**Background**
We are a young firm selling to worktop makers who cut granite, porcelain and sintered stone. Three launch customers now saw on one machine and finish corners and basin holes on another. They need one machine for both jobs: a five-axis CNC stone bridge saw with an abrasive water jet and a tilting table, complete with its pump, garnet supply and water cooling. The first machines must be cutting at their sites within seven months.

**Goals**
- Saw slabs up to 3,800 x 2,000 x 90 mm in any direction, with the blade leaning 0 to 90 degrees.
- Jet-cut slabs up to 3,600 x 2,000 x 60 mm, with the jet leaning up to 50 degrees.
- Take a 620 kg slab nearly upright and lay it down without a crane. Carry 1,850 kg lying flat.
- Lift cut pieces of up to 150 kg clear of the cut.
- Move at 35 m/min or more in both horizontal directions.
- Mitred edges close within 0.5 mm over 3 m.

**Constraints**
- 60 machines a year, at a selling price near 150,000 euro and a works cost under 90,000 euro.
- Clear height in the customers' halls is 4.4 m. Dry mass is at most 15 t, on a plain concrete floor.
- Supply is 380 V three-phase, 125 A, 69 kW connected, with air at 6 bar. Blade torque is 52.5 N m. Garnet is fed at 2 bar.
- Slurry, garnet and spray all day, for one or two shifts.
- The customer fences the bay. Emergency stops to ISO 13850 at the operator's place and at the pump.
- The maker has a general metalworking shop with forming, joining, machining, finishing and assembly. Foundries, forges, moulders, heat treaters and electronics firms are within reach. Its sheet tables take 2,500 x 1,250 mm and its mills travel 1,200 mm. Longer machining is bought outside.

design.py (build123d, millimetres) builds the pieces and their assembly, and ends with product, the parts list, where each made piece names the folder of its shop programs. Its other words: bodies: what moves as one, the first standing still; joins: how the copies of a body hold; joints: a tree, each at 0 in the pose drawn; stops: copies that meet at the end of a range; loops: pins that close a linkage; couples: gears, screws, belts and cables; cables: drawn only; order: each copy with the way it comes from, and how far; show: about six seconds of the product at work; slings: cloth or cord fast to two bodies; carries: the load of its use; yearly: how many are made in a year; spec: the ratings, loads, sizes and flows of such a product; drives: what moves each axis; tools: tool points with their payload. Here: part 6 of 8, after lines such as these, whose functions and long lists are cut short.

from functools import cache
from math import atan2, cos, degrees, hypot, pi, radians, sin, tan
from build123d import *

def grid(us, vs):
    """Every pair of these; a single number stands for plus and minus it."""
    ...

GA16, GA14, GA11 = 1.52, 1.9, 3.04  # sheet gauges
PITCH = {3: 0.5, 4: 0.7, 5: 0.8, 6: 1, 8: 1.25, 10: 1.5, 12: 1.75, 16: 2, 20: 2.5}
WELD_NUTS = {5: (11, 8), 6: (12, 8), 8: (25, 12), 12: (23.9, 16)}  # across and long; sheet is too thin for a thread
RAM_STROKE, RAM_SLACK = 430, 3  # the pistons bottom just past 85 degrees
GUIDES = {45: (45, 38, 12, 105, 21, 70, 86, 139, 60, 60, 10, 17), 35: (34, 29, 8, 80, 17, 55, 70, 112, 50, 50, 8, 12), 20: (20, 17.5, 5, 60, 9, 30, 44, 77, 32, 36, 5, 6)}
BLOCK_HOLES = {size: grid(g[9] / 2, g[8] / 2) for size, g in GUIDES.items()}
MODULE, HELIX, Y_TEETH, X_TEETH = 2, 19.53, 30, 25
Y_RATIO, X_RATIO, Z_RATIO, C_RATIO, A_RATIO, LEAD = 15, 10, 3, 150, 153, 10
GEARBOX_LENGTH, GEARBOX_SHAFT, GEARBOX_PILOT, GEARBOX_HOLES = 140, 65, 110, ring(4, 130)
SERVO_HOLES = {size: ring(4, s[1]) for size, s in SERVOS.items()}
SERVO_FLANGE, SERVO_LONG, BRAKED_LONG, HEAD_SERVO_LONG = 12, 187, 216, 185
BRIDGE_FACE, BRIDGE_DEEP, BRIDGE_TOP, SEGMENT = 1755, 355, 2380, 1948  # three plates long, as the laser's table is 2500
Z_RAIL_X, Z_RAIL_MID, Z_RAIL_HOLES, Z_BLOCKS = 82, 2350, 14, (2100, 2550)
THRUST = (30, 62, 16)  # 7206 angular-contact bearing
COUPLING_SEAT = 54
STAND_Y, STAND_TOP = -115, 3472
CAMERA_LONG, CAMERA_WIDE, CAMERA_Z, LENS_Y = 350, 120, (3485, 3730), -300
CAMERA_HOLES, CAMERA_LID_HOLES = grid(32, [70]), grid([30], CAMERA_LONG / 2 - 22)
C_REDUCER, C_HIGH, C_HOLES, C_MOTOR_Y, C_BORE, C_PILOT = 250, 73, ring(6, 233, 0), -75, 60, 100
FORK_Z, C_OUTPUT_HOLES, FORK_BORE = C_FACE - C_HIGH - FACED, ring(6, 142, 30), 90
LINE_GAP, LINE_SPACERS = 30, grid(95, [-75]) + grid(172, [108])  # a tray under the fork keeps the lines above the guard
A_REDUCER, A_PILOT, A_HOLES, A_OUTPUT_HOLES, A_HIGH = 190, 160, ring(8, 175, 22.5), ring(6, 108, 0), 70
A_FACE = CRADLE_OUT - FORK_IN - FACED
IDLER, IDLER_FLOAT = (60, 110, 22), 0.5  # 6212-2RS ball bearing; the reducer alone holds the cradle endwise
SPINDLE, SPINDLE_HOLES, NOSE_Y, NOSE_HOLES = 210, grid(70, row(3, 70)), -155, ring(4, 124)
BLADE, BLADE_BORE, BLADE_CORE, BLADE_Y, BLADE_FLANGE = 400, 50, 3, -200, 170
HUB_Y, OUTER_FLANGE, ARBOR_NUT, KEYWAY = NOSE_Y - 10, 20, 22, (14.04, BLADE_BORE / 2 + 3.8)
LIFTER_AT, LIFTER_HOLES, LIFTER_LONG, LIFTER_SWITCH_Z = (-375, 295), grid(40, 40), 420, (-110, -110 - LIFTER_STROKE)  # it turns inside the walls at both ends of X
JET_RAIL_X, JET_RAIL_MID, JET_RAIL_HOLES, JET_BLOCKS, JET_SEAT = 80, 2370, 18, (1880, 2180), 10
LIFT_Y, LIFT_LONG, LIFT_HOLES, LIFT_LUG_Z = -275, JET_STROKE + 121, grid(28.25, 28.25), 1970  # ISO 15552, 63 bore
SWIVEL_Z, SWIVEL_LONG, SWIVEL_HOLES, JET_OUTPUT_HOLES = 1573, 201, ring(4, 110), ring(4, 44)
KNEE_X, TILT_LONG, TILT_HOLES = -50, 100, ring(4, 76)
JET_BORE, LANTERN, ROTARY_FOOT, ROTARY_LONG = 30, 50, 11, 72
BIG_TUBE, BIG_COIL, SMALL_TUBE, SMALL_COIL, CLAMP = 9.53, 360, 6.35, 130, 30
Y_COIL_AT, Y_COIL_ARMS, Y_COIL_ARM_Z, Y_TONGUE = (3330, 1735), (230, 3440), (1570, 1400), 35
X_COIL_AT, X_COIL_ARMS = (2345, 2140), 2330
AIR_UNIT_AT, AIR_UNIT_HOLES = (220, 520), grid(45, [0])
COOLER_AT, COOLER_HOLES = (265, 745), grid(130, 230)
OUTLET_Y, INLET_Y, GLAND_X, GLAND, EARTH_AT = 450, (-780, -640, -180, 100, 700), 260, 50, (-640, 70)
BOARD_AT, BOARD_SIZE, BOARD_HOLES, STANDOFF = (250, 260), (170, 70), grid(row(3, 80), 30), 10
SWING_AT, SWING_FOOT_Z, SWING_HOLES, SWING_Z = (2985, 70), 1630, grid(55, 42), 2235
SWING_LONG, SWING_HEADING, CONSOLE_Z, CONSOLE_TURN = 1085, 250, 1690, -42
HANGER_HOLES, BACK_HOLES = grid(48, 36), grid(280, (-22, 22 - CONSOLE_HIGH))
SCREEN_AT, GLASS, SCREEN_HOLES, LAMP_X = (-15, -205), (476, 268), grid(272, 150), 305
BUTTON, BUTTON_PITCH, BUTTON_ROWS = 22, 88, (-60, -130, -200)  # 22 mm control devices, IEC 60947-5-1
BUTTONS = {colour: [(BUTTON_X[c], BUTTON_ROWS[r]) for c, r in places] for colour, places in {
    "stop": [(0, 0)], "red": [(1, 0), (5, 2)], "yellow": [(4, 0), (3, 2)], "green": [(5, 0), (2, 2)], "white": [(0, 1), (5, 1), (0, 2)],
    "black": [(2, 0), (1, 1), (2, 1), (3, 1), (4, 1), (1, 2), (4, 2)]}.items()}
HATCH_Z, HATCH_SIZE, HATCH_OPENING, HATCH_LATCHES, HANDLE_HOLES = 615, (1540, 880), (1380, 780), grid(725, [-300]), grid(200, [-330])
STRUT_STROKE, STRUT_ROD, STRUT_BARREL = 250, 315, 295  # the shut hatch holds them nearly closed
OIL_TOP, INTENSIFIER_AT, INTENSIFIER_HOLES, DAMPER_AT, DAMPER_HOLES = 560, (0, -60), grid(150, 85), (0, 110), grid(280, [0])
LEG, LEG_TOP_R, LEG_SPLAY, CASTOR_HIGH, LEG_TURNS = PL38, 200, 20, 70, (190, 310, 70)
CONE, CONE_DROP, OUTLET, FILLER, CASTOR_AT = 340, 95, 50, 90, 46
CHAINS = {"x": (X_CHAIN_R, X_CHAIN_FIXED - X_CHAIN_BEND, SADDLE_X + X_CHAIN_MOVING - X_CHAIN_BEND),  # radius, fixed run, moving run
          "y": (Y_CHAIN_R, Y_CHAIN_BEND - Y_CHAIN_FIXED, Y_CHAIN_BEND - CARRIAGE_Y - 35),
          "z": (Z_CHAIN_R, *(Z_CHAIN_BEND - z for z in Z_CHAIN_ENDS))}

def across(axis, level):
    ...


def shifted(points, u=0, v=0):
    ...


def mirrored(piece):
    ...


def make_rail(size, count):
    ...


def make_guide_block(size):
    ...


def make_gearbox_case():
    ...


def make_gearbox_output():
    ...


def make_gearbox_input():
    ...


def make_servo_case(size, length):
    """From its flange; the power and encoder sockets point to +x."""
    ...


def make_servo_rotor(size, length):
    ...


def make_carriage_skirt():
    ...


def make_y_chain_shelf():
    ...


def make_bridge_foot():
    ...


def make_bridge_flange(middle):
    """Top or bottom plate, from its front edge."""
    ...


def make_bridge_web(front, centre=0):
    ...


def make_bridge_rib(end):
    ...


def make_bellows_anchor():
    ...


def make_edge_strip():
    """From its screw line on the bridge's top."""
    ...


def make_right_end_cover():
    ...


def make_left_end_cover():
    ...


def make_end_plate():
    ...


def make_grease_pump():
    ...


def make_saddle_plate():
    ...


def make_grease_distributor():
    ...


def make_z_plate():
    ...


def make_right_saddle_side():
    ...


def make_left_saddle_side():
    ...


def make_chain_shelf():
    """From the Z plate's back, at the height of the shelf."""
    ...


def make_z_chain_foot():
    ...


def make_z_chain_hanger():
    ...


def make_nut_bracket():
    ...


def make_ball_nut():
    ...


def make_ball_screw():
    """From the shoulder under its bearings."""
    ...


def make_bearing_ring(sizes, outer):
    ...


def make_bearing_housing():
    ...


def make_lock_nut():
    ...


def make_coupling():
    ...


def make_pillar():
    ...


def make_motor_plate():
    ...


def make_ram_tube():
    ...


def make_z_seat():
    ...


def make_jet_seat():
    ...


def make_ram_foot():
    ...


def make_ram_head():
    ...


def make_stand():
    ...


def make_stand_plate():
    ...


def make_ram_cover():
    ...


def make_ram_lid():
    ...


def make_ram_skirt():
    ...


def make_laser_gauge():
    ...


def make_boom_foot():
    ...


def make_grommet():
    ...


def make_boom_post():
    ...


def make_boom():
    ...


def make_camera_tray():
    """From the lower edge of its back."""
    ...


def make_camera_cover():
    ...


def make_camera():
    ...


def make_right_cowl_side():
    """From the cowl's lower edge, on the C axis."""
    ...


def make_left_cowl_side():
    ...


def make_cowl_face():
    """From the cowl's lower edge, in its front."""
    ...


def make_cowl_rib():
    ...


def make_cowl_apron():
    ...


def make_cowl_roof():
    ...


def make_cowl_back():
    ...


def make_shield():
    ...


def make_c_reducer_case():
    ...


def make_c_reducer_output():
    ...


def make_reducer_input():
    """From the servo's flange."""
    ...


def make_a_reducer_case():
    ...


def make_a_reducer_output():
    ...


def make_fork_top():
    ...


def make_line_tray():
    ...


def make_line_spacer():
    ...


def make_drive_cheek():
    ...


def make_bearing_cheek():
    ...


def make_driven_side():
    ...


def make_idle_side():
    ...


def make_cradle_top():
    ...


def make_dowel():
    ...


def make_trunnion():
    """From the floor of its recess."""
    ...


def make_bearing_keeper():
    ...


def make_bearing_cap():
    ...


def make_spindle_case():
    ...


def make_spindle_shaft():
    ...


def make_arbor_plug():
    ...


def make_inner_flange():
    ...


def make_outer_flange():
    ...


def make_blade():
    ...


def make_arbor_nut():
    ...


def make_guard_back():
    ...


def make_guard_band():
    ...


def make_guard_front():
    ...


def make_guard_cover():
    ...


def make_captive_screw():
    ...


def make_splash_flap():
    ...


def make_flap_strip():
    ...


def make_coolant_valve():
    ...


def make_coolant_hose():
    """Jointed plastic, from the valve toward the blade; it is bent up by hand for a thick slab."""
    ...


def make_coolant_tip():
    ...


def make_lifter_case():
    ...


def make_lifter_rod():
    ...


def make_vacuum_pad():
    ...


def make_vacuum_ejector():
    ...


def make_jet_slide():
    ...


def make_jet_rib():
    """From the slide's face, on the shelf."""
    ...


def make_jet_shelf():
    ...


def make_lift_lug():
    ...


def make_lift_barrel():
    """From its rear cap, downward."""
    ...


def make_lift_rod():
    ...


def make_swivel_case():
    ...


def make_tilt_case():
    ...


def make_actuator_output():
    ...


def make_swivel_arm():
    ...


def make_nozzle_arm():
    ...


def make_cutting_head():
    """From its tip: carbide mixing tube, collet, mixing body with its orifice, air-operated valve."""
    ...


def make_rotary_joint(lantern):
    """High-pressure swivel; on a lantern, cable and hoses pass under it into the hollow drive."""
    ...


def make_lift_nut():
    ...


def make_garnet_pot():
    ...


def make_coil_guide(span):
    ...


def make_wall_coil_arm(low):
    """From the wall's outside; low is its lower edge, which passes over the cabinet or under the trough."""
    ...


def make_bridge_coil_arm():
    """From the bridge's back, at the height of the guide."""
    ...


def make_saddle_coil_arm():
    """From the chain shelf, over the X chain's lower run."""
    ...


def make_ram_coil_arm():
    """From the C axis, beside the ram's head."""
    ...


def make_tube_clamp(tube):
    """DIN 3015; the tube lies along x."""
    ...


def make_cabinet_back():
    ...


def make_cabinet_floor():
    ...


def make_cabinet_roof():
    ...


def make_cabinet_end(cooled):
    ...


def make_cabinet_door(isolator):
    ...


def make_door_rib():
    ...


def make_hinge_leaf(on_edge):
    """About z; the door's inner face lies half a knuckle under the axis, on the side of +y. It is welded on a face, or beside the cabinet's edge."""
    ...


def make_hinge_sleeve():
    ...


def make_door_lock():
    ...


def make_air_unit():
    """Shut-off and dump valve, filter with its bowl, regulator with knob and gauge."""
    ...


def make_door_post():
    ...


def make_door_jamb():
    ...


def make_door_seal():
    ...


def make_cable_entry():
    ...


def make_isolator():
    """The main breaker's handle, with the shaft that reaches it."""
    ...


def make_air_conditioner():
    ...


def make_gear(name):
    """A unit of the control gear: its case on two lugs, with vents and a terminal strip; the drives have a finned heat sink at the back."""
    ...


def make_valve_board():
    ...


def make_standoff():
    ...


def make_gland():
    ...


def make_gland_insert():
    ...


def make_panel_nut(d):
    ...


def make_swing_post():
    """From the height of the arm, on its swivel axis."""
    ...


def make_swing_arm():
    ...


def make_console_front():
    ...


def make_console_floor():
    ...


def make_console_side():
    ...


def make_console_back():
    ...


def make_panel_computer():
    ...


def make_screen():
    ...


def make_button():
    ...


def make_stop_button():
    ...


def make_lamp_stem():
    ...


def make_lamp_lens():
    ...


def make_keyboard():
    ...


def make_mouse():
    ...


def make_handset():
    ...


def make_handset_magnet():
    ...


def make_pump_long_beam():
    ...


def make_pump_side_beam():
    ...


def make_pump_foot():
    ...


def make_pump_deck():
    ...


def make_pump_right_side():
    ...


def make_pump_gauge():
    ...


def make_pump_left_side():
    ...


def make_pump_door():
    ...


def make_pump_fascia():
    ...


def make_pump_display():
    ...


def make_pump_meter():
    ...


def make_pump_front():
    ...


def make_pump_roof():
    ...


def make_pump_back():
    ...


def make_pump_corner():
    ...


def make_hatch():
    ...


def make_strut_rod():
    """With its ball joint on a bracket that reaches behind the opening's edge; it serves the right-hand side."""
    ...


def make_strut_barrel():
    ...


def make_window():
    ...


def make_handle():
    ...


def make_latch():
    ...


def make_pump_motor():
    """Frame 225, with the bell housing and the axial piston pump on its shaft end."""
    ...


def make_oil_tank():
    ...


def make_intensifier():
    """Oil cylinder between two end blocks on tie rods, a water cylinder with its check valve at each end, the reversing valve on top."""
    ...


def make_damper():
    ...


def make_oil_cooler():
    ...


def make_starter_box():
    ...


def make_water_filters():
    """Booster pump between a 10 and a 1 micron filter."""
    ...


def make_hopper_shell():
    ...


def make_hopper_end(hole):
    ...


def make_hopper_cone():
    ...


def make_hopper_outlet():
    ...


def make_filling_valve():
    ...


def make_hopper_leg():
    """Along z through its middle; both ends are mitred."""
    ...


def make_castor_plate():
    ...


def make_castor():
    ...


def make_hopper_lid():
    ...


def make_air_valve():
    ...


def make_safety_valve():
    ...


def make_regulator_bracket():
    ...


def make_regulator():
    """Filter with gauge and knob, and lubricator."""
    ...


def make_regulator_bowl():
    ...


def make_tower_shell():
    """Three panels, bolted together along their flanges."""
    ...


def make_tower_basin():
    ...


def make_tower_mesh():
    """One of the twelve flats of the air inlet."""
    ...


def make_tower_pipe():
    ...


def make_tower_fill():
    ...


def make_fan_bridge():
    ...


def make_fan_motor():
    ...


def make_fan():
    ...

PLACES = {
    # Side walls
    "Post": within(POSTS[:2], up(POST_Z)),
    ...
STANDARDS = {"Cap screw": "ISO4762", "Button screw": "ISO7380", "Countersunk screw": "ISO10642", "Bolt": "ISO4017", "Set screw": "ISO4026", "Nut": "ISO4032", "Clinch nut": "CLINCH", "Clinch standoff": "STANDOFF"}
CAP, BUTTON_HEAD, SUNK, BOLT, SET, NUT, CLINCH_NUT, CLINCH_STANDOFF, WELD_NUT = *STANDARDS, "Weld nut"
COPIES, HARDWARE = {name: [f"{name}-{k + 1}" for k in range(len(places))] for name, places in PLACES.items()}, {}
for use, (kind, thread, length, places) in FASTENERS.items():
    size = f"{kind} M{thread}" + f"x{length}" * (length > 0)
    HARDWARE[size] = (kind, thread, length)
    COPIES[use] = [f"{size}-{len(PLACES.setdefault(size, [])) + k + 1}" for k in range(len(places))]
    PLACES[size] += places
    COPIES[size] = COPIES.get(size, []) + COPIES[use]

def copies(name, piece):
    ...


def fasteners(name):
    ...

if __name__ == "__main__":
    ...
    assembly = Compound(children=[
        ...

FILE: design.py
        *copies("Carriage skirt", make_carriage_skirt()),  # Carriage skirt
        *copies("Y chain shelf", make_y_chain_shelf()),  # Y chain shelf
        *copies("Bridge foot", make_bridge_foot()),  # Bridge foot
        *copies("Middle flange", make_bridge_flange(middle=True)),  # Middle flange
        *copies("Side flange", make_bridge_flange(middle=False)),  # Side flange
        *copies("Front web", make_bridge_web(front=True)),  # Front web
        *copies("Side web", make_bridge_web(front=True, centre=SEGMENT)),  # Side web
        *copies("Back web", make_bridge_web(front=False)),  # Back web
        *copies("Bridge rib", make_bridge_rib(end=False)),  # Bridge rib
        *copies("End rib", make_bridge_rib(end=True)),  # End rib
        *copies("Bellows anchor", make_bellows_anchor()),  # Bellows anchor
        *copies("Edge strip", make_edge_strip()),  # Edge strip
        *copies("Left end cover", make_left_end_cover()),  # Left end cover
        *copies("Right end cover", make_right_end_cover()),  # Right end cover
        *copies("End plate", make_end_plate()),  # End plate
        *copies("Grease pump", make_grease_pump()),  # Grease pump
        *copies("Saddle plate", make_saddle_plate()),  # Saddle plate
        *copies("Grease distributor", make_grease_distributor()),  # Grease distributor
        *copies("Z plate", make_z_plate()),  # Z plate
        *copies("Left saddle side", make_left_saddle_side()),  # Left saddle side
        *copies("Right saddle side", make_right_saddle_side()),  # Right saddle side
        *copies("Chain shelf", make_chain_shelf()),  # Chain shelf
        *copies("Z chain foot", make_z_chain_foot()),  # Z chain foot
        *copies("Z block", make_guide_block(35)),  # Z block
        *copies("Nut bracket", make_nut_bracket()),  # Nut bracket
        *copies("Ball nut", make_ball_nut()),  # Ball nut

        *copies("Left cowl side", make_left_cowl_side()),  # Left cowl side
        *copies("Right cowl side", make_right_cowl_side()),  # Right cowl side
        *copies("Cowl apron", make_cowl_apron()),  # Cowl apron
        *copies("Cowl rib", make_cowl_rib()),  # Cowl rib
        *copies("Cowl face", make_cowl_face()),  # Cowl face
        *copies("Cowl roof", make_cowl_roof()),  # Cowl roof
        *copies("Cowl back", make_cowl_back()),  # Cowl back
        *copies("Shield", make_shield()),  # Shield
        *copies("Ram tube", make_ram_tube()),  # Ram tube
        *copies("Ram foot", make_ram_foot()),  # Ram foot
        *copies("Ram head", make_ram_head()),  # Ram head
        *copies("Z seat", make_z_seat()),  # Z seat
        *copies("Z rail", make_rail(35, Z_RAIL_HOLES)),  # Z rail
        *copies("Jet seat", make_jet_seat()),  # Jet seat
        *copies("Jet rail", make_rail(20, JET_RAIL_HOLES)),  # Jet rail
        *copies("Ball screw", make_ball_screw()),  # Ball screw
        *copies("Thrust inner ring", make_bearing_ring(THRUST, outer=False)),  # Thrust inner ring
        *copies("Thrust outer ring", make_bearing_ring(THRUST, outer=True)),  # Thrust outer ring
        *copies("Bearing housing", make_bearing_housing()),  # Bearing housing
        *copies("Lock nut", make_lock_nut()),  # Lock nut
        *copies("Coupling", make_coupling()),  # Coupling
        *copies("Pillar", make_pillar()),  # Pillar
        *copies("Motor plate", make_motor_plate()),  # Motor plate
        *copies("Z gearbox", make_gearbox_case()),  # Z gearbox
        *copies("Z gearbox output", make_gearbox_output()),  # Z gearbox output
        *copies("Z gearbox input", make_gearbox_input()),  # Z gearbox input
        *copies("Z servo", make_servo_case(130, BRAKED_LONG)),  # Z servo
        *copies("Z servo rotor", make_servo_rotor(130, BRAKED_LONG)),  # Z servo rotor
        *copies("Z chain hanger", make_z_chain_hanger()),  # Z chain hanger
        *copies("Stand", make_stand()),  # Stand
        *copies("Stand plate", make_stand_plate()),  # Stand plate
        *copies("Ram cover", make_ram_cover()),  # Ram cover
        *copies("Ram lid", make_ram_lid()),  # Ram lid
        *copies("Ram skirt", make_ram_skirt()),  # Ram skirt
        *copies("Laser gauge", make_laser_gauge()),  # Laser gauge
        *copies("Boom foot", make_boom_foot()),  # Boom foot
        *copies("Grommet", make_grommet()),  # Grommet
        *copies("Boom post", make_boom_post()),  # Boom post
        *copies("Boom", make_boom()),  # Boom
        *copies("Camera tray", make_camera_tray()),  # Camera tray
        *copies("Camera", make_camera()),  # Camera
        *copies("Camera cover", make_camera_cover()),  # Camera cover
        *copies("C reducer", make_c_reducer_case()),  # C reducer
        *copies("C reducer output", make_c_reducer_output()),  # C reducer output
        *copies("C reducer input", make_reducer_input()),  # C reducer input
        *copies("A reducer", make_a_reducer_case()),  # A reducer
        *copies("A reducer output", make_a_reducer_output()),  # A reducer output
        *copies("A reducer input", make_reducer_input()),  # A reducer input
        *copies("Head servo", make_servo_case(80, HEAD_SERVO_LONG)),  # Head servo
        *copies("Head servo rotor", make_servo_rotor(80, HEAD_SERVO_LONG)),  # Head servo rotor
        *copies("Fork top", make_fork_top()),  # Fork top
        *copies("Line spacer", make_line_spacer()),  # Line spacer
        *copies("Line tray", make_line_tray()),  # Line tray
        *copies("Drive cheek", make_drive_cheek()),  # Drive cheek
        *copies("Bearing cheek", make_bearing_cheek()),  # Bearing cheek
        *copies("Driven side", make_driven_side()),  # Driven side
        *copies("Idle side", make_idle_side()),  # Idle side
        *copies("Cradle top", make_cradle_top()),  # Cradle top
        *copies("Dowel", make_dowel()),  # Dowel
        *copies("Trunnion", make_trunnion()),  # Trunnion
        *copies("Idler inner ring", make_bearing_ring(IDLER, outer=False)),  # Idler inner ring
        *copies("Idler outer ring", make_bearing_ring(IDLER, outer=True)),  # Idler outer ring
        *copies("Bearing keeper", make_bearing_keeper()),  # Bearing keeper
        *copies("Bearing cap", make_bearing_cap()),  # Bearing cap
        *copies("Spindle motor", make_spindle_case()),  # Spindle motor
        *copies("Spindle shaft", make_spindle_shaft()),  # Spindle shaft
        *copies("Inner flange", make_inner_flange()),  # Inner flange
        *copies("Blade", make_blade()),  # Blade
        *copies("Outer flange", make_outer_flange()),  # Outer flange
        *copies("Arbor nut", make_arbor_nut()),  # Arbor nut
        *copies("Arbor plug", make_arbor_plug()),  # Arbor plug
        *copies("Guard back", make_guard_back()),  # Guard back
        *copies("Guard band", make_guard_band()),  # Guard band
        *copies("Guard front", make_guard_front()),  # Guard front
        *copies("Guard cover", make_guard_cover()),  # Guard cover
        *copies("Captive screw", make_captive_screw()),  # Captive screw
        *copies("Splash flap", make_splash_flap()),  # Splash flap
        *copies("Flap strip", make_flap_strip()),  # Flap strip
        *copies("Coolant valve", make_coolant_valve()),  # Coolant valve
        *copies("Coolant hose", make_coolant_hose()),  # Coolant hose
        *copies("Coolant tip", make_coolant_tip()),  # Coolant tip
        *copies("Lifter cylinder", make_lifter_case()),  # Lifter cylinder
        *copies("Lifter rod", make_lifter_rod()),  # Lifter rod
        *copies("Vacuum pad", make_vacuum_pad()),  # Vacuum pad
        *copies("Vacuum ejector", make_vacuum_ejector()),  # Vacuum ejector
        *copies("Jet block", make_guide_block(20)),  # Jet block
        *copies("Jet slide", make_jet_slide()),  # Jet slide
        *copies("Jet shelf", make_jet_shelf()),  # Jet shelf
        *copies("Jet rib", make_jet_rib()),  # Jet rib
        *copies("Lift lug", make_lift_lug()),  # Lift lug
        *copies("Lift barrel", make_lift_barrel()),  # Lift barrel
        *copies("Lift rod", make_lift_rod()),  # Lift rod
        *copies("Swivel actuator", make_swivel_case()),  # Swivel actuator
        *copies("Swivel output", make_actuator_output()),  # Swivel output
        *copies("Swivel arm", make_swivel_arm()),  # Swivel arm
        *copies("Tilt actuator", make_tilt_case()),  # Tilt actuator
        *copies("Tilt output", make_actuator_output()),  # Tilt output
        *copies("Nozzle arm", make_nozzle_arm()),  # Nozzle arm
        *copies("Cutting head", make_cutting_head()),  # Cutting head
        *copies("Rotary joint", make_rotary_joint(LANTERN)),  # Rotary joint
        *copies("Tilt joint", make_rotary_joint(0)),  # Tilt joint
        *copies("Lift nut", make_lift_nut()),  # Lift nut
        *copies("Garnet pot", make_garnet_pot()),  # Garnet pot
        *copies("Front coil arm", make_wall_coil_arm(Y_COIL_ARM_Z[0])),  # Front coil arm
        *copies("Rear coil arm", make_wall_coil_arm(Y_COIL_ARM_Z[1])),  # Rear coil arm
        *copies("Y coil guide", make_coil_guide(Y_COIL_ARMS[1] - Y_COIL_ARMS[0])),  # Y coil guide
        *copies("Bridge coil arm", make_bridge_coil_arm()),  # Bridge coil arm
        *copies("X coil guide", make_coil_guide(2 * X_COIL_ARMS)),  # X coil guide
        *copies("Saddle coil arm", make_saddle_coil_arm()),  # Saddle coil arm
        *copies("Ram coil arm", make_ram_coil_arm()),  # Ram coil arm
        *copies("Big clamp", make_tube_clamp(BIG_TUBE)),  # Big clamp
        *copies("Small clamp", make_tube_clamp(SMALL_TUBE)),  # Small clamp
        *copies("Cabinet back", make_cabinet_back()),  # Cabinet back
        *copies("Cabinet floor", make_cabinet_floor()),  # Cabinet floor
        *copies("Cabinet roof", make_cabinet_roof()),  # Cabinet roof
        *copies("Cooler end", make_cabinet_end(cooled=True)),  # Cooler end
        *copies("Plain end", make_cabinet_end(cooled=False)),  # Plain end
        *copies("Door post", make_door_post()),  # Door post
        *copies("Door jamb", make_door_jamb()),  # Door jamb
        *copies("Door seal", make_door_seal()),  # Door seal
        *copies("Isolator door", make_cabinet_door(isolator=True)),  # Isolator door
        *copies("Cabinet door", make_cabinet_door(isolator=False)),  # Cabinet door
        *copies("Door rib", make_door_rib()),  # Door rib
        *copies("Door hinge", make_hinge_leaf(on_edge=True)),  # Door hinge
        *copies("Hinge sleeve", make_hinge_sleeve()),  # Hinge sleeve
        *copies("Door lock", make_door_lock()),  # Door lock
        *copies("Isolator", make_isolator()),  # Isolator
        *copies("Isolator nut", make_panel_nut(BUTTON)),  # Isolator nut
        *copies("Cable entry", make_cable_entry()),  # Cable entry
        *copies("Air conditioner", make_air_conditioner()),  # Air conditioner
        *copies("Air unit", make_air_unit()),  # Air unit
        *copies("Axis drive", make_gear("Axis drive")),  # Axis drive
        *copies("Head drive", make_gear("Head drive")),  # Head drive
        *copies("Spindle inverter", make_gear("Spindle inverter")),  # Spindle inverter
        *copies("Main breaker", make_gear("Main breaker")),  # Main breaker
        *copies("Contactor", make_gear("Contactor")),  # Contactor
        *copies("Power supply", make_gear("Power supply")),  # Power supply
        *copies("Safety relay", make_gear("Safety relay")),  # Safety relay
        *copies("Controller", make_gear("Controller")),  # Controller
        *copies("Branch breakers", make_gear("Branch breakers")),  # Branch breakers
        *copies("Motor starter", make_gear("Motor starter")),  # Motor starter
        *copies("Brake resistor", make_gear("Brake resistor")),  # Brake resistor
        *copies("Pump breaker", make_gear("Pump breaker")),  # Pump breaker
        *copies("Valve island", make_gear("Valve island")),  # Valve island
        *copies("Standoff", make_standoff()),  # Standoff
        *copies("Valve board", make_valve_board()),  # Valve board
        *copies("Gland", make_gland()),  # Gland
        *copies("Gland insert", make_gland_insert()),  # Gland insert
        *copies("Gland nut", make_panel_nut(GLAND)),  # Gland nut
        *copies("Swing post", make_swing_post()),  # Swing post
        *copies("Swing arm", make_swing_arm()),  # Swing arm
        *copies("Console front", make_console_front()),  # Console front
        *copies("Console floor", make_console_floor()),  # Console floor
        *copies("Console side", make_console_side()),  # Console side
        *copies("Console back", make_console_back()),  # Console back
        *copies("Panel computer", make_panel_computer()),  # Panel computer
        *copies("Screen", make_screen()),  # Screen
        *copies("Stop button", make_stop_button()),  # Stop button
        *copies("Red button", make_button()),  # Red button
        *copies("Yellow button", make_button()),  # Yellow button
        *copies("Green button", make_button()),  # Green button
        *copies("White button", make_button()),  # White button
        *copies("Black button", make_button()),  # Black button
        *copies("Button nut", make_panel_nut(BUTTON)),  # Button nut
        *copies("Lamp stem", make_lamp_stem()),  # Lamp stem
        *copies("Lamp lens", make_lamp_lens()),  # Lamp lens
        *copies("Keyboard", make_keyboard()),  # Keyboard
        *copies("Mouse", make_mouse()),  # Mouse
        *copies("Handset", make_handset()),  # Handset
        *copies("Handset magnet", make_handset_magnet()),  # Handset magnet
        *copies("Pump long beam", make_pump_long_beam()),  # Pump long beam
        *copies("Pump side beam", make_pump_side_beam()),  # Pump side beam
        *copies("Pump foot", make_pump_foot()),  # Pump foot
        *copies("Pump deck", make_pump_deck()),  # Pump deck
        *copies("Pump left side", make_pump_left_side()),  # Pump left side
        *copies("Pump right side", make_pump_right_side()),  # Pump right side
        *copies("Pump front", make_pump_front()),  # Pump front
        *copies("Pump back", make_pump_back()),  # Pump back
        *copies("Pump corner", make_pump_corner()),  # Pump corner
        *copies("Pump roof", make_pump_roof()),  # Pump roof
        *copies("Pump door", make_pump_door()),  # Pump door
        *copies("Pump fascia", make_pump_fascia()),  # Pump fascia
        *copies("Pump display", make_pump_display()),  # Pump display
        *copies("Pump meter", make_pump_meter()),  # Pump meter
        *copies("Pump start button", make_button()),  # Pump start button
        *copies("Pump stop button", make_stop_button()),  # Pump stop button
        *copies("Pump gauge", make_pump_gauge()),  # Pump gauge
        *copies("Hatch", make_hatch()),  # Hatch
        *copies("Pump hinge", make_hinge_leaf(on_edge=False)),  # Pump hinge
        *copies("Left strut rod", mirrored(make_strut_rod())),  # Left strut rod
        *copies("Right strut rod", make_strut_rod()),  # Right strut rod
        *copies("Strut barrel", make_strut_barrel()),  # Strut barrel
        *copies("Window", make_window()),  # Window
        *copies("Handle", make_handle()),  # Handle
        *copies("Latch", make_latch()),  # Latch
        *copies("Pump motor", make_pump_motor()),  # Pump motor
        *copies("Oil tank", make_oil_tank()),  # Oil tank
        *copies("Oil cooler", make_oil_cooler()),  # Oil cooler
        *copies("Starter box", make_starter_box()),  # Starter box
        *copies("Intensifier", make_intensifier()),  # Intensifier
        *copies("Damper", make_damper()),  # Damper
        *copies("Water filters", make_water_filters()),  # Water filters
        *copies("Hopper shell", make_hopper_shell()),  # Hopper shell
        *copies("Hopper floor", make_hopper_end(CONE - 40)),  # Hopper floor
        *copies("Hopper top", make_hopper_end(FILLER)),  # Hopper top
        *copies("Filling valve", make_filling_valve()),  # Filling valve
        *copies("Hopper cone", make_hopper_cone()),  # Hopper cone
        *copies("Hopper outlet", make_hopper_outlet()),  # Hopper outlet
        *copies("Hopper leg", make_hopper_leg()),  # Hopper leg
        *copies("Castor plate", make_castor_plate()),  # Castor plate
        *copies("Castor", make_castor()),  # Castor
        *copies("Hopper lid", make_hopper_lid()),  # Hopper lid
        *copies("Air valve", make_air_valve()),  # Air valve
        *copies("Safety valve", make_safety_valve()),  # Safety valve
        *copies("Regulator bracket", make_regulator_bracket()),  # Regulator bracket
        *copies("Regulator", make_regulator()),  # Regulator
        *copies("Regulator bowl", make_regulator_bowl()),  # Regulator bowl
        *copies("Tower basin", make_tower_basin()),  # Tower basin
        *copies("Tower mesh", make_tower_mesh()),  # Tower mesh
        *copies("Tower pipe", make_tower_pipe()),  # Tower pipe
        *copies("Tower fill", make_tower_fill()),  # Tower fill
        *copies("Tower shell", make_tower_shell()),  # Tower shell
        *copies("Fan bridge", make_fan_bridge()),  # Fan bridge
        *copies("Fan motor", make_fan_motor()),  # Fan motor
        *copies("Fan", make_fan()),  # Fan
        *fasteners("Bolt M16x60"),  # Bolt M16x60
        *fasteners("Nut M16"),  # Nut M16
        *fasteners("Bolt M20x60"),  # Bolt M20x60
        *fasteners("Nut M20"),  # Nut M20
        *fasteners("Cap screw M16x45"),  # Cap screw M16x45
        *fasteners("Cap screw M12x40"),  # Cap screw M12x40
        *fasteners("Button screw M6x10"),  # Button screw M6x10
        *fasteners("Button screw M6x12"),  # Button screw M6x12
        *fasteners("Cap screw M12x30"),  # Cap screw M12x30
        *fasteners("Cap screw M6x16"),  # Cap screw M6x16
        *fasteners("Countersunk screw M8x20"),  # Countersunk screw M8x20
        *fasteners("Cap screw M12x25"),  # Cap screw M12x25
        *fasteners("Set screw M8x20"),  # Set screw M8x20
        *fasteners("Cap screw M8x25"),  # Cap screw M8x25
        *fasteners("Cap screw M12x35"),  # Cap screw M12x35
        *fasteners("Cap screw M8x30"),  # Cap screw M8x30
        *fasteners("Cap screw M5x16"),  # Cap screw M5x16
        *fasteners("Cap screw M10x35"),  # Cap screw M10x35
        *fasteners("Cap screw M5x14"),  # Cap screw M5x14
        *fasteners("Cap screw M8x35"),  # Cap screw M8x35
        *fasteners("Cap screw M12x45"),  # Cap screw M12x45
        *fasteners("Cap screw M6x20"),  # Cap screw M6x20
        *fasteners("Cap screw M8x20"),  # Cap screw M8x20
        *fasteners("Cap screw M5x20"),  # Cap screw M5x20
        *fasteners("Cap screw M8x60"),  # Cap screw M8x60
        *fasteners("Set screw M10x40"),  # Set screw M10x40
        *fasteners("Button screw M5x12"),  # Button screw M5x12
        *fasteners("Cap screw M10x40"),  # Cap screw M10x40
        *fasteners("Cap screw M8x45"),  # Cap screw M8x45
        *fasteners("Cap screw M10x60"),  # Cap screw M10x60
        *fasteners("Cap screw M6x25"),  # Cap screw M6x25
        *fasteners("Cap screw M5x10"),  # Cap screw M5x10
        *fasteners("Cap screw M3x6"),  # Cap screw M3x6
        *fasteners("Cap screw M8x10"),  # Cap screw M8x10
        *fasteners("Cap screw M4x10"),  # Cap screw M4x10
        *fasteners("Weld nut M6"),  # Weld nut M6
        *fasteners("Weld nut M5"),  # Weld nut M5
        *fasteners("Clinch nut M6"),  # Clinch nut M6
        *fasteners("Clinch standoff M6x10"),  # Clinch standoff M6x10
        *fasteners("Weld nut M8"),  # Weld nut M8
        *fasteners("Weld nut M12"),  # Weld nut M12
    ])


def every(names):
    """Copies from a list such as "Post, Stud-2, Rack seat-7:10": a bare name stands for all of its copies."""
    found = []
    for entry in names.split(","):
        name, _, numbers = entry.strip().partition("-")
        first, _, last = (numbers or f"1:{len(COPIES[name])}").partition(":")
        found += COPIES[name][int(first) - 1:int(last or first)]
    return found


def place_of(copy):
    name, number = copy.split("-")
    return PLACES[name][int(number) - 1]


def point(frame, *xyz):
    return [round(v, 3) + 0.0 for v in (frame * Pos(*(xyz or (0, 0, 0)))).position]


def heading(frame, vector=(0, 0, 1)):
    return [round(v, 6) + 0.0 for v in (frame * Pos(*vector)).position - frame.position]


def made(finish, names, material="mild steel S235"):
    return {name.strip(): {"folder": name.strip().lower().replace(" ", "_"), "material": material, "finish": finish} for name in names.split(",")}


def bought(label, finish, parts, material="steel"):
    """parts: each name with its grams, or with its grams and threads."""
    listed = {name: part if isinstance(part, tuple) else (part,) for name, part in parts.items()}
    return {name: {"bought": label, "finish": finish, "material": material, "grams": grams, **({"threads": sum(threads, [])} if threads else {})} for name, (grams, *threads) in listed.items()}


def tapped(d, axis, span, *points, male=False, pitch=None):
    return [{"male": male, "d": d, "pitch": pitch or PITCH[d], **{end: [round(v, 3) + 0.0 for v in across(axis, level).from_local_coords(tuple(p))] for end, level in zip(("from", "to"), span)}} for p in points or [(0, 0)]]


def stud(d, axis, span, pitch=None):
    return tapped(d, axis, span, male=True, pitch=pitch)


def block_threads(size):
    high, screw, deep = GUIDES[size][5], *GUIDES[size][10:]
    return tapped(screw, "z", (high, high - deep), *BLOCK_HOLES[size])


def gearbox(axis, ratio):
    return bought(f"planetary gearbox, frame 115, {ratio}:1, for a 130 servo", "dark grey paint", {
        f"{axis} gearbox": (5200, tapped(8, "z", (0, 18), *GEARBOX_HOLES), tapped(8, "z", (GEARBOX_LENGTH, GEARBOX_LENGTH - 20), *SERVO_HOLES[130])),
        f"{axis} gearbox output": (2100, tapped(12, "z", (-GEARBOX_SHAFT, 28 - GEARBOX_SHAFT))), f"{axis} gearbox input": 700})


def drag_chain(axis, grams):
    return bought(f"drag chain 142 x 52 inside, radius {CHAINS[axis.lower()][0]}, with end brackets", "black plastic", {f"{axis} chain run": grams[0], f"{axis} chain loop": grams[1]}, "PA6-GF30")


def button(label, finish, name):
    return bought(label, finish, {name: (45, stud(BUTTON, "z", (0, -16), 1))}, "PA6")


GREY, YELLOW, DARK, NAVY, WHITE, CREAM = "#c4c8cb paint", "#f4dc12 paint", "#2f3338 paint", "#0f2c55 paint", "#eceeee paint", "#e3d8a0 plastic"
ARBOR_END = BLADE_Y - BLADE_CORE / 2 - OUTER_FLANGE

PIECES = {
    **made(GREY, """Post, Cabinet post, Rear post, Left beam, Right beam, Front sill, Rear sill, Stud, Front panel, Rear panel, Access plate, Post cap, Short leg, Long leg, Wall foot, Stub,
           Stub flange, Lifting lug, Beam end, Hood, Hood side, Hood face, Rear tie, Tie flange, Trough arm, Chain trough, Bearer, Cross bearer, Tank leg, Tank foot, Tank floor, Tank wall, Drain wall,
           Tank side, Tank pad, Table rest, Rest rib, Drain boss, Probe pad, Table tube, Table side, Table edge, Edge bar, Spine, Carrier, Divider, Hinge arm, Hinge base, Hinge cheek, Rack seat, Rail seat,
           Left carriage, Right carriage, Carriage skirt, Y chain shelf, Bridge foot, Middle flange, Side flange, Front web, Side web, Back web, Bridge rib, End rib, Bellows anchor, Left end cover,
           Right end cover, End plate, Saddle plate, Z plate, Chain shelf, Z chain foot, Z chain hanger, Ram tube, Ram foot, Ram head, Z seat, Jet seat, Stand, Stand plate, Ram cover, Ram lid,
           Ram skirt, Boom foot, Boom post, Boom, Camera tray, Camera cover, Fork top, Drive cheek, Bearing cheek, Driven side, Idle side, Cradle top, Guard back, Guard band, Guard front,
           Line tray, Jet slide, Jet shelf, Jet rib, Lift lug, Front coil arm, Rear coil arm, Y coil guide, Bridge coil arm, X coil guide, Saddle coil arm, Ram coil arm, Door rib,
           Cabinet back, Cabinet floor, Cabinet roof, Cooler end, Plain end, Door post, Door jamb, Isolator door, Cabinet door, Console front, Console floor, Console side, Console back, Hatch"""),
    **made(YELLOW, "Bellows tray, Edge strip, Left cowl side, Right cowl side, Cowl apron, Cowl rib, Cowl face, Cowl roof, Cowl back, Guard cover"),
    **made(DARK, """Left saddle side, Right saddle side, Pump long beam, Pump side beam, Pump foot, Pump deck, Pump left side, Pump right side, Pump front, Pump back, Pump corner, Pump roof, Pump door,
           Pump fascia"""),
    **made(NAVY, "Hopper shell, Hopper floor, Hopper top, Hopper cone, Hopper outlet, Hopper leg, Castor plate, Regulator bracket"),
    **made("black paint", "Slat"),  # tank, table and slats are too long for the zinc bath, and get epoxy paint over a zinc-rich primer
    **made("blackened steel", "Nut bracket, Motor plate, Pillar, Buffer post, Bearing keeper"),
    **made("zinc steel", "Wear plate, Slat keeper, Pin keeper, Bearing cap, Jack pad, Stub shim, Tie shim, Switch dog"),
    **made("black plastic", "Slab stop", "acetal (POM)"),
    **made(GREY, "Stub axle", "steel C45"),
    **made("blackened steel", "Trunnion, Bearing housing", "steel C45"),
    **made("zinc steel", "Table pin", "steel C45"),
    **made("stainless steel", "Inner flange, Outer flange, Flap strip", "stainless steel 304"),
    **made(WHITE, "Swivel arm, Nozzle arm", "stainless steel 304"),
    **made("bronze", "Hinge bush", "phosphor bronze"),
    **made("black plastic", "Shield", "acrylic"),
    **made("#2a5fa8 clear", "Window", "acrylic"),
    **made("black rubber", "Splash flap", "rubber"),
    **made("green", "Valve board", "FR4"),
    **{name: {"bought": name.replace(kind, STANDARDS[kind])} for name, (kind, _, _) in HARDWARE.items() if kind in STANDARDS},
    **{name: piece for d, (wide, long) in WELD_NUTS.items() for name, piece in bought(
        f"round weld nut M{d} x {long}", "steel", {f"{WELD_NUT} M{d}": (round(0.0062 * (wide ** 2 - d ** 2) * long), tapped(d, "z", (0, long)))}).items()},
    **bought("rubber edge profile 12 x 48 for 5 mm plate", "black rubber", {"Slat cap": 1120}, "rubber"),
    **bought("full-face gasket DN50 PN6, EPDM, 3 thick", "black rubber", {"Drain gasket": 40}, "rubber"),
    **bought("weld-on hose tail DN70", GREY, {"Overflow": 640}),
    **bought("flanged ball valve DN50 PN6, stainless", "stainless steel", {"Drain valve": 4200}),
    **bought("blade length probe 24 V, IP68", "stainless steel", {"Blade probe": 900}),
    **bought(f"hydraulic cylinder 80/45 x {RAM_STROKE}, 160 bar, with bushed eyes, load-holding valve and two inductive end switches 24 V", GREY, {"Tilt barrel": 22100, "Tilt rod": 12500}),
    **bought("epoxy resin chocking grout, poured", "dark grey plastic", {"Rack seat grout": 1530, "Rail seat grout": 830}, "resin"),
    **bought("hydraulic power pack 380 V 2.2 kW, 8 l/min, 160 bar, with 24 V valve and flow divider", DARK, {"Power pack": 32000}),
    **bought("profile rail HGR45 x 3465", "steel", {"Y rail": 36000}),
    **bought("profile rail HGR45 x 4620", "steel", {"X rail": 48000}),
    **bought("profile rail HGR35 x 1120", "steel", {"Z rail": 7050}),
    **bought("profile rail HGR20 x 1080", "steel", {"Jet rail": 2400}),
    **bought("ball guide block HGH45CA", "steel", {name: (2730, block_threads(45)) for name in ("Y block", "X block")}),
    **bought("ball guide block HGH35CA", "steel", {"Z block": (1450, block_threads(35))}),
    **bought("ball guide block HGH20CA", "steel", {"Jet block": (300, block_threads(20))}),
    **bought(f"helical rack set, module 2, hardened and ground, with pinion of {Y_TEETH} teeth", "steel", {"Y rack": 14500, "Y pinion": 950}),
    **bought(f"helical rack set, module 2, hardened and ground, with pinion of {X_TEETH} teeth", "steel", {"X rack": 19400, "X pinion": 750}),
    **gearbox("Y", Y_RATIO), **gearbox("X", X_RATIO), **gearbox("Z", Z_RATIO),
    **bought("servo motor 130, 380 V 2 kW, 6.4 N m, 3000 rpm, absolute encoder", "black paint", {"Servo": 6400, "Servo rotor": 2400}),
    **bought("servo motor 130, 380 V 2 kW, 6.4 N m, 3000 rpm, absolute encoder, 24 V brake", "black paint", {"Z servo": 7900, "Z servo rotor": 2900}),
    **bought("servo motor 80, 380 V 1 kW, 3.2 N m, 3000 rpm, absolute encoder, 24 V brake, IP67", "black paint", {"Head servo": 3200, "Head servo rotor": 1100}),
    **bought("rubber buffer 30 x 30, M10", "black rubber", {"Buffer": (45, stud(10, "z", (0, -16)))}, "rubber"),
    **bought("rubber buffer 20 x 20, M6", "black rubber", {"Z buffer": (14, stud(6, "z", (0, -9.6)))}, "rubber"),
    **bought("inductive limit switch 24 V, range 10, IP67", "black plastic", {"Proximity switch": 70}, "PA6"),
    **bought("photoelectric limit switch 24 V, range 50, IP67", "black plastic", {"Limit switch": 70}, "PA6"),
    **bought("way bellows 260 x 150, coated fabric, hook-and-loop ends", "black fabric", {"Front bellows": 4000, "Rear bellows": 4000}, "fabric"),
    **bought("way bellows 476 x 49, coated fabric, hook-and-loop ends", "black fabric", {"Left bellows": 5500, "Right bellows": 5500}, "fabric"),
    **bought("way bellows 90 x 94, coated fabric, hook-and-loop ends", "black fabric", {"Z bellows": 320}, "fabric"),
    **drag_chain("Y", (3300, 4000)), **drag_chain("X", (3700, 5400)), **drag_chain("Z", (2400, 2300)),
    **bought("central grease pump 24 V 60 W, 2 l", DARK, {"Grease pump": 4800}),
    **bought("progressive grease distributor, 10 outlets", "zinc steel", {"Grease distributor": 750}),
    **bought("ball screw 40 x 10, class 5, ends machined, with flanged nut DIN 69051", "steel", {"Ball screw": (9200, stud(30, "z", (COUPLING_SEAT, 2 * THRUST[2]), 1.5)), "Ball nut": 1700}),
    **bought("angular-contact ball bearing 7206 BEP", "steel", {"Thrust inner ring": 85, "Thrust outer ring": 115}),
    **bought("ball bearing 6212-2RS", "steel", {"Idler inner ring": 320, "Idler outer ring": 470}),
    **bought("lock nut KM6, M30 x 1.5", "blackened steel", {"Lock nut": (65, tapped(30, "z", (0, 12), pitch=1.5))}),
    **bought("bellows coupling 65 x 76, bores 25 and 32 with keyways, 150 N m", "aluminium", {"Coupling": 650}, "aluminium"),
    **bought("laser thickness gauge 24 V, IP67", "black paint", {"Laser gauge": 450}),
    **bought("camera, 20 megapixels, with 8 mm lens, 24 V", "black paint", {"Camera": (420, tapped(5, "y", (GA11 - CAMERA_LONG, GA11 - CAMERA_LONG + 6), *CAMERA_HOLES))}),
    **bought(f"hollow cycloidal reducer, {C_RATIO}:1, 490 N m, with main bearings and seal", GREY, {
        "C reducer": (8500, tapped(6, "z", (0, -14), *shifted(SERVO_HOLES[80], v=C_MOTOR_Y))), "C reducer output": (8200, tapped(12, "z", (-C_HIGH, 26 - C_HIGH), *C_OUTPUT_HOLES)), "C reducer input": 75}),
    **bought(f"cycloidal reducer, {A_RATIO}:1, 412 N m, with main bearings and seal", GREY, {
        "A reducer": (4300, tapped(6, "z", (A_HIGH, A_HIGH - 14), *SERVO_HOLES[80])), "A reducer output": (4900, tapped(12, "z", (A_FACE, A_FACE + 24), *A_OUTPUT_HOLES)), "A reducer input": 75}),
    **bought("saw spindle motor 380 V 16.5 kW, 52.5 N m, 3000 rpm, permanent magnets, rotary seal for drill water, IP65", "aluminium", {
        "Spindle motor": (62000, tapped(12, "z", (SPINDLE / 2, SPINDLE / 2 - 24), *SPINDLE_HOLES), tapped(8, "y", (NOSE_Y, NOSE_Y + 18), *NOSE_HOLES)),
        "Spindle shaft": (31000, stud(48, "y", (ARBOR_END - ARBOR_NUT - 4, ARBOR_END + 2), 2), tapped(20.96, "y", (ARBOR_END - ARBOR_NUT - 4, ARBOR_END), pitch=1.814))}),
    **bought("screw plug G1/2 with collar, DIN 908", "stainless steel", {"Arbor plug": (45, stud(20.96, "z", (0, -14), 1.814))}, "stainless steel"),
    "Dowel": {"bought": "ISO2338 8x30"},
    **bought(f"spacer M6 x {LINE_GAP}, male and female", "stainless steel", {"Line spacer": (20, stud(6, "z", (0, -10)), tapped(6, "z", (LINE_GAP, LINE_GAP - 12)))}, "stainless steel"),
    **bought("segmented diamond blade 400 x 50", "steel", {"Blade": 2900}),
    **bought("arbor nut M48 x 2, left hand", "stainless steel", {"Arbor nut": (420, tapped(48, "z", (0, ARBOR_NUT), pitch=2))}),
    **bought("snap-in captive screw M6 x 12, hexagon socket", "stainless steel", {"Captive screw": (14, stud(6, "z", (-GA14, -12)))}, "stainless steel"),
    **bought("air-operated twin coolant valve G1/2 with two jointed hoses and nozzles", "brass", {"Coolant valve": 620}, "brass"),
    **bought("air-operated twin coolant valve G1/2 with two jointed hoses and nozzles", "blue plastic", {"Coolant hose": 60}, "acetal"),
    **bought("air-operated twin coolant valve G1/2 with two jointed hoses and nozzles", "orange plastic", {"Coolant tip": 6}, "acetal"),
    **bought("air cylinder 80 x 200, square rod, with rod lock and two end switches 24 V", "aluminium", {
        "Lifter cylinder": (7200, tapped(8, "z", (0, -18), *LIFTER_HOLES), tapped(5, "x", (55, 43), *grid(25, [-75]))), "Lifter rod": (3600, tapped(16, "z", (-LIFTER_LONG - 15, -LIFTER_LONG + 15)))}, "aluminium"),
    **bought("vacuum pad 240, M16", "black rubber", {"Vacuum pad": (1300, stud(16, "z", (24, 0)))}, "aluminium"),
    **bought("air-driven vacuum ejector, -0.85 bar, with filter, non-return valve and vacuum switch 24 V", "black plastic", {"Vacuum ejector": 520}, "PA6"),
    **bought("air cylinder ISO 15552, 63 x 650, with rod lock and two end switches 24 V", "aluminium", {
        "Lift barrel": (4900, tapped(8, "z", (0, -18), *LIFT_HOLES)), "Lift rod": (2300, stud(16, "z", (LIFT_LUG_Z - STAND_TOP, LIFT_LUG_Z - STAND_TOP - 32), 1.5))}, "aluminium"),
    **bought("lock nut M16 x 1.5 with nylon insert", "zinc steel", {"Lift nut": (35, tapped(16, "z", (0, 16), pitch=1.5))}),
    **bought("servo actuator 400 W, strain wave 100:1, 40 N m, brake, absolute encoder, IP67", WHITE, {
        "Swivel actuator": (5600, tapped(6, "z", (0, -14), *SWIVEL_HOLES)), "Swivel output": (1200, tapped(5, "z", (0, 12), *JET_OUTPUT_HOLES))}),
    **bought("servo actuator 200 W, strain wave 100:1, 24 N m, brake, absolute encoder, IP67", WHITE, {
        "Tilt actuator": (1700, tapped(6, "z", (0, -14), *TILT_HOLES)), "Tilt output": (1200, tapped(5, "z", (0, 12), *JET_OUTPUT_HOLES))}),
    **bought("abrasive cutting head 420 MPa, orifice 0.33, mixing tube 1.02, with air-operated valve", "stainless steel", {"Cutting head": 950}, "stainless steel"),
    **bought("high-pressure rotary joint 420 MPa on a lantern, for 1/4 inch tube", "stainless steel", {"Rotary joint": 800}, "stainless steel"),
    **bought("high-pressure rotary joint 420 MPa, for 1/4 inch tube", "stainless steel", {"Tilt joint": 620}, "stainless steel"),
    **bought("garnet metering pot with air-operated gate", "aluminium", {"Garnet pot": 650}, "aluminium"),
    **bought("weld-on tube clamp DIN 3015 for 3/8 inch tube", "zinc steel", {"Big clamp": 110}),
    **bought("weld-on tube clamp DIN 3015 for 1/4 inch tube", "zinc steel", {"Small clamp": 110}),
    **bought("weld-on hinge 16 x 100", "steel", {"Door hinge": 190, "Pump hinge": 130, "Hinge sleeve": 90}),
    **bought("screw lock for a square key, M6", "chrome", {"Door lock": (40, stud(6, "z", (0, -12)))}, "zinc"),
    **bought(f"gas spring 8/18, stroke {STRUT_STROKE}, 450 N, with weld-on ball brackets", "black paint", {"Left strut rod": 220, "Right strut rod": 220, "Strut barrel": 320}),
    **bought("air service unit G3/8 with filter, regulator and 24 V dump valve", "grey plastic", {"Air unit": (1300, tapped(6, "y", (0, 14), *AIR_UNIT_HOLES))}, "aluminium"),
    **bought("cabinet air conditioner 230 V 600 W", GREY, {"Air conditioner": (21000, tapped(6, "y", (0, -14), *COOLER_HOLES))}),
    **bought("servo drive 380 V 2 kW, 18 A peak, with safe torque off", DARK, {"Axis drive": 2700}),
    **bought("servo drive 380 V 1 kW, 10 A peak, with safe torque off", DARK, {"Head drive": 1500}),
    **bought("inverter 380 V 22 kW, 45 A, with safe torque off", DARK, {"Spindle inverter": 12500}),
    **bought("moulded-case circuit breaker, 3 poles, 125 A", "grey plastic", {"Main breaker": 1900}, "PA6"),
    **bought("moulded-case circuit breaker, 3 poles, 100 A", "grey plastic", {"Pump breaker": 1100}, "PA6"),
    **bought("door handle for a moulded-case breaker, with shaft, takes a padlock", "red plastic", {"Isolator": (380, stud(BUTTON, "z", (0, -16), 1))}, "PA6"),
    **bought("circuit breakers on a rail: 63 A, 32 A and 6 A with 3 poles, 6 A with 1 pole", "grey plastic", {"Branch breakers": 1350}, "PA6"),
    **bought("motor starter 380 V 2.2 kW with motor breaker, coil 24 V", "grey plastic", {"Motor starter": 650}, "PA6"),
    **bought("contactor, 3 poles, 95 A, coil 24 V", "grey plastic", {"Contactor": 1600}, "PA6"),
    **bought("self-adhesive EPDM foam strip 12 x 10", "black rubber", {"Door seal": 80}, "foam"),
    **bought("sealed cable entry plate 160 x 110, IP65", "black rubber", {"Cable entry": 260}, "rubber"),
    **bought("power supply 380 V to 24 V 20 A, with fuse", "aluminium", {"Power supply": 1500}),
    **bought("safety relay 24 V, two channels, four instant and four delayed contacts", "yellow plastic", {"Safety relay": 600}, "PA6"),
    **bought("motion controller 24 V, EtherCAT, 32 inputs, 32 outputs", DARK, {"Controller": 1400}),
    **bought("brake resistor 20 ohm 1500 W, with thermal cut-out", "aluminium", {"Brake resistor": 3200}, "aluminium"),
    **bought("valve island 24 V, 10 valves, with a separate valve supply, EtherCAT coupler and 16 inputs", "aluminium", {"Valve island": 2500}, "aluminium"),

    **bought("spacer M3 x 10, male and female", "brass", {"Standoff": (2, stud(3, "z", (0, -5)), tapped(3, "z", (STANDOFF, 3)))}, "brass"),
    **bought("rubber grommet for a 30 hole", "black rubber", {"Grommet": 6}, "rubber"),
    **bought("cable gland M50 x 1.5", "black plastic", {"Gland": (85, stud(GLAND, "z", (0, -15), 1.5))}, "PA6"),
    **bought("four-way sealing insert for an M50 gland", "black rubber", {"Gland insert": 11}, "rubber"),
    **bought("gland nut M50 x 1.5", "black plastic", {"Gland nut": (11, tapped(GLAND, "z", (0, 6), pitch=1.5))}, "PA6"),
    **bought("pendant arm system 70 x 80, with wall column and friction swivel", GREY, {
        "Swing post": 12000, "Swing arm": (11000, tapped(6, "z", (CONSOLE_Z - SWING_Z, CONSOLE_Z - SWING_Z + 12), *(point(Pos(SWING_LONG, 0) * Rot(0, 0, CONSOLE_TURN - SWING_HEADING), *p)[:2] for p in HANGER_HOLES)))}, "aluminium"),
    **bought("panel computer, 21.5 inch, 24 V 60 W", "black paint", {"Panel computer": (6200, tapped(4, "y", (0, -9), *SCREEN_HOLES))}),
    **bought("panel computer, 21.5 inch, 24 V 60 W", "#1c86d6 plastic", {"Screen": 480}, "glass"),
    **{name: piece for colour in BUTTONS if colour != "stop" for name, piece in button(f"push button 22 mm, {colour}, 24 V", f"{colour} plastic", f"{colour.capitalize()} button").items()},
    **button("emergency stop button 22 mm, two break contacts", "red plastic", "Stop button"),
    **button("emergency stop button 22 mm, two break contacts", "red plastic", "Pump stop button"),
    **button("push button 22 mm, green, 24 V", "green plastic", "Pump start button"),
    **bought("ring nut M22 x 1", "black plastic", {name: (3, tapped(BUTTON, "z", (0, 6), pitch=1)) for name in ("Button nut", "Isolator nut")}, "PA6"),
    **button("signal lamp 24 V 3 W on a stem", "white plastic", "Lamp stem"),
    **bought("signal lamp 24 V 3 W on a stem", "#12d060 plastic", {"Lamp lens": 60}, "PC"),
    **bought("wireless keyboard", "black plastic", {"Keyboard": 450}, "ABS"),
    **bought("wireless mouse", "black plastic", {"Mouse": 90}, "ABS"),
    **bought("wireless handwheel", "black plastic", {"Handset": 400}, "ABS"),
    "Handset magnet": {"bought": "MAGNET 30x5"},
    **bought("touch panel, 7 inch, 24 V", "#9aa3ab plastic", {"Pump display": (900, tapped(4, "x", (0, -9), *grid(106, [0])))}, "ABS"),
    **bought("panel meter 24 V", "black plastic", {"Pump meter": (200, tapped(4, "x", (0, -9), *grid([0], 42)))}, "ABS"),
    **bought("pressure gauge 63, panel mounting", "chrome", {"Pump gauge": (230, stud(BUTTON, "z", (0, -16), 1))}, "stainless steel"),
    **bought("bar handle 400, M6", "aluminium", {"Handle": (480, tapped(6, "z", (0, 14), *grid(HANDLE_HOLES[1][0], [0])))}, "aluminium"),
    **bought("screw latch with folding grip, M6", "chrome", {"Latch": (130, stud(6, "z", (0, -14)))}, "zinc"),
    **bought("motor 380 V 37 kW with axial piston pump, 80 l/min at 210 bar", "#1f4f9a paint", {"Pump motor": 345000}),
    **bought("oil tank 200 l with filter and level switch, filled", DARK, {
        "Oil tank": (290000, tapped(12, "z", (OIL_TOP, OIL_TOP - 22), *shifted(INTENSIFIER_HOLES, *INTENSIFIER_AT), *shifted(DAMPER_HOLES, *DAMPER_AT)))}),
    **bought("shell-and-tube oil cooler 12 kW with circulating pump 380 V 370 W", "#1f4f9a paint", {"Oil cooler": 37000}),
    **bought("star-delta starter 380 V 37 kW with overload relay, fuses, two-channel stop input and pump controller", GREY, {"Starter box": 24000}),
    **bought("intensifier 20:1, 420 MPa, 3.7 l/min, with 24 V reversing valve", "stainless steel", {"Intensifier": 98000}, "stainless steel"),
    **bought("pressure damper 1 l, 420 MPa, with 24 V dump valve, open without power", "stainless steel", {"Damper": 52000}, "stainless steel"),
    **bought("water filters 10 and 1 micron with booster pump 380 V 370 W", "#1f4f9a paint", {"Water filters": 15000}),
    **bought("weld-in pop-up filling valve 90", "steel", {"Filling valve": 1500}),
    **bought("swivel castor 50 with brake, M10", "black plastic", {"Castor": (190, stud(10, "z", (CASTOR_HIGH + 12, CASTOR_HIGH)))}),
    **bought("drum lid 457", "#1440e0 plastic", {"Hopper lid": 1500}, "HDPE"),
    **bought("ball valve with hose tail, M12", "brass", {"Air valve": (210, stud(12, "z", (0, -12)))}, "brass"),  # set with thread sealant
    **bought("safety valve 2.2 bar, M12", "brass", {"Safety valve": (110, stud(12, "z", (0, -12)))}, "brass"),
    **bought("air filter, regulator and lubricator G1/4 with gauge", "black plastic", {"Regulator": 520}, "zinc"),
    **bought("air filter, regulator and lubricator G1/4 with gauge", "white plastic", {"Regulator bowl": 90}, "PC"),
    **bought("cooling tower, 8 cubic metres an hour, with float valve, fan motor 380 V 180 W", CREAM, {"Tower basin": 9250, "Tower shell": 22000}, "glass-fibre polyester"),
    **bought("cooling tower, 8 cubic metres an hour, with float valve, fan motor 380 V 180 W", "black plastic", {"Tower mesh": 70, "Tower fill": 9000, "Fan bridge": 4000, "Fan motor": 7000, "Fan": 1200}, "PVC"),
    **bought("cooling tower, 8 cubic metres an hour, with float valve, fan motor 380 V 180 W", "light grey plastic", {"Tower pipe": 1600}, "PVC"),
}

BODIES = {
    "frame": "Bearer",
    "bridge": """Y block, Left carriage, Right carriage, Y block screw, Y gearbox, Y gearbox screw, Servo-1:2, Y servo screw, Carriage skirt, Carriage skirt screw, Y chain shelf, Y shelf screw,
        Y chain loop, Y loop screw, Bridge foot, Foot screw, Middle flange, Side flange, Front web, Side web, Back web, Bridge rib, End rib, Bellows anchor, Edge strip, Strip screw, Left end cover,
        Right end cover, End cover screw, End plate, End plate screw, Grease pump, Grease pump screw, Rack seat-7:10, Rail seat, X rail, X rail screw, X rack, X rack screw, Buffer post-5:6,
        Buffer-5:6, Buffer screw-5:6, Proximity switch-3:4, X switch screw, Left bellows, Right bellows, X chain run, X run screw, Rack seat grout-7:10, Rail seat grout, Rack seat jack-19:30, Rail seat jack,
        Rack seat screw-37:60, Rail seat screw, Bridge coil arm, X coil guide, Big clamp-2:3, Switch dog-1:2, Dog screw-1:4""",
    "saddle": """X block, X block screw, Saddle plate, X gearbox, X gearbox screw, Servo-3, X servo screw, Z plate, Z plate screw, Z block, Z block screw, Nut bracket, Nut bracket screw, Ball nut,
        Ball nut screw, Z buffer-1:2, Limit switch, Z switch screw, Left saddle side, Right saddle side, Saddle side screw, Chain shelf, Shelf screw, X chain loop, X loop screw, Z chain foot,
        Chain foot screw, Z chain run, Z run screw, Z run nut, Left cowl side, Right cowl side, Cowl apron, Cowl rib, Cowl face, Cowl roof, Cowl back, Shield, Cowl screw,
        Grease distributor, Distributor screw, Saddle coil arm, Big clamp-4:5, Switch dog-3:4, Dog screw-5:8""",
    "ram": """Ram tube, Ram foot, Ram head, Z seat, Z rail, Z rail screw, Jet seat, Jet rail, Jet rail screw, Z buffer-3:4, Thrust outer ring, Bearing housing, Housing screw, Pillar, Pillar stud,
        Pillar screw, Motor plate, Z gearbox, Z gearbox screw, Z servo, Z servo screw, Z chain hanger, Hanger screw, Z chain loop, Z loop screw, Z loop nut, Stand, Stand plate, Ram cover, Ram lid, Lid screw,
        Ram skirt, Ram skirt screw, Laser gauge, Gauge screw, Boom foot, Grommet, Boom post, Boom, Boom screw, Camera tray, Camera, Camera screw, Camera cover, Camera cover screw, Camera cover nut, C reducer,
        C reducer screw, Head servo-1, C servo screw, Lift barrel, Lift screw, Valve island, Island screw, Z bellows, Ram coil arm, Small clamp-1:2""",
    "fork": """C reducer output, Fork top, Fork screw, Drive cheek, Bearing cheek, A reducer, A reducer screw, Head servo-2, A servo screw, Idler outer ring, Bearing cap, Bearing cap screw,
        Lifter cylinder, Lifter screw, Vacuum ejector, Ejector screw, Line spacer, Line tray, Line tray screw""",
    "cradle": """A reducer output, Driven side, Idle side, Cradle top, Dowel, Cradle screw, Trunnion, Idler inner ring, Bearing keeper, Trunnion screw, Spindle motor, Spindle screw, Guard back, Guard band,
        Guard front, Guard screw, Guard cover, Captive screw, Splash flap, Flap strip, Flap screw, Coolant valve, Coolant hose, Coolant tip, Coolant valve screw, Cover nut, Flap nut, Coolant valve nut""",
    "blade": "Spindle shaft, Inner flange, Blade, Outer flange, Arbor nut, Arbor plug",
    "lifter": "Lifter rod, Vacuum pad",
    "jet slide": """Jet block, Jet block screw, Jet slide, Jet shelf, Jet rib, Small clamp-3, Lift lug, Lift rod, Lift nut, Swivel actuator, Swivel screw, Rotary joint, Rotary joint screw, Garnet pot, Garnet pot screw""",
    "jet arm": "Swivel output, Swivel arm, Swivel arm screw, Tilt actuator, Tilt screw, Tilt joint, Tilt joint screw",
    "jet nozzle": "Tilt output, Nozzle arm, Nozzle arm screw, Cutting head, Cutting head screw",
    "table": "Table tube, Table side, Table edge, Edge bar, Spine, Carrier, Divider, Slat, Slat cap, Slat keeper, Keeper screw, Slab stop, Hinge arm, Hinge bush, Stub axle, Pin keeper-5:6, Pin screw-5:6",
    **{f"{hand} barrel": f"Tilt barrel-{k}" for k, hand in ((1, "left"), (2, "right"))},
    **{f"{hand} rod": f"Tilt rod-{k}" for k, hand in ((1, "left"), (2, "right"))},
    **{f"{hand} pinion": f"Y pinion-{k}, Y gearbox output-{k}, Pinion screw-{k}" for k, hand in ((1, "left"), (2, "right"))},
    **{f"{hand} rotor": f"Servo rotor-{k}, Y gearbox input-{k}" for k, hand in ((1, "left"), (2, "right"))},
    "x pinion": "X pinion, X gearbox output, Pinion screw-3",
    "x rotor": "Servo rotor-3, X gearbox input",
    "z screw": "Ball screw, Thrust inner ring, Lock nut, Coupling, Z gearbox output",
    "z rotor": "Z servo rotor, Z gearbox input",
    "c rotor": "Head servo rotor-1, C reducer input",
    "a rotor": "Head servo rotor-2, A reducer input",
    "console": """Swing arm, Console front, Console floor, Console side, Console screw, Console back, Console back screw, Console back nut, Panel computer, Screen, Computer screw, Stop button, Red button,
        Yellow button, Green button, White button, Black button, Button nut-1:22, Lamp stem, Lamp lens, Keyboard, Mouse, Handset, Handset magnet""",
    "fan": "Fan",
}
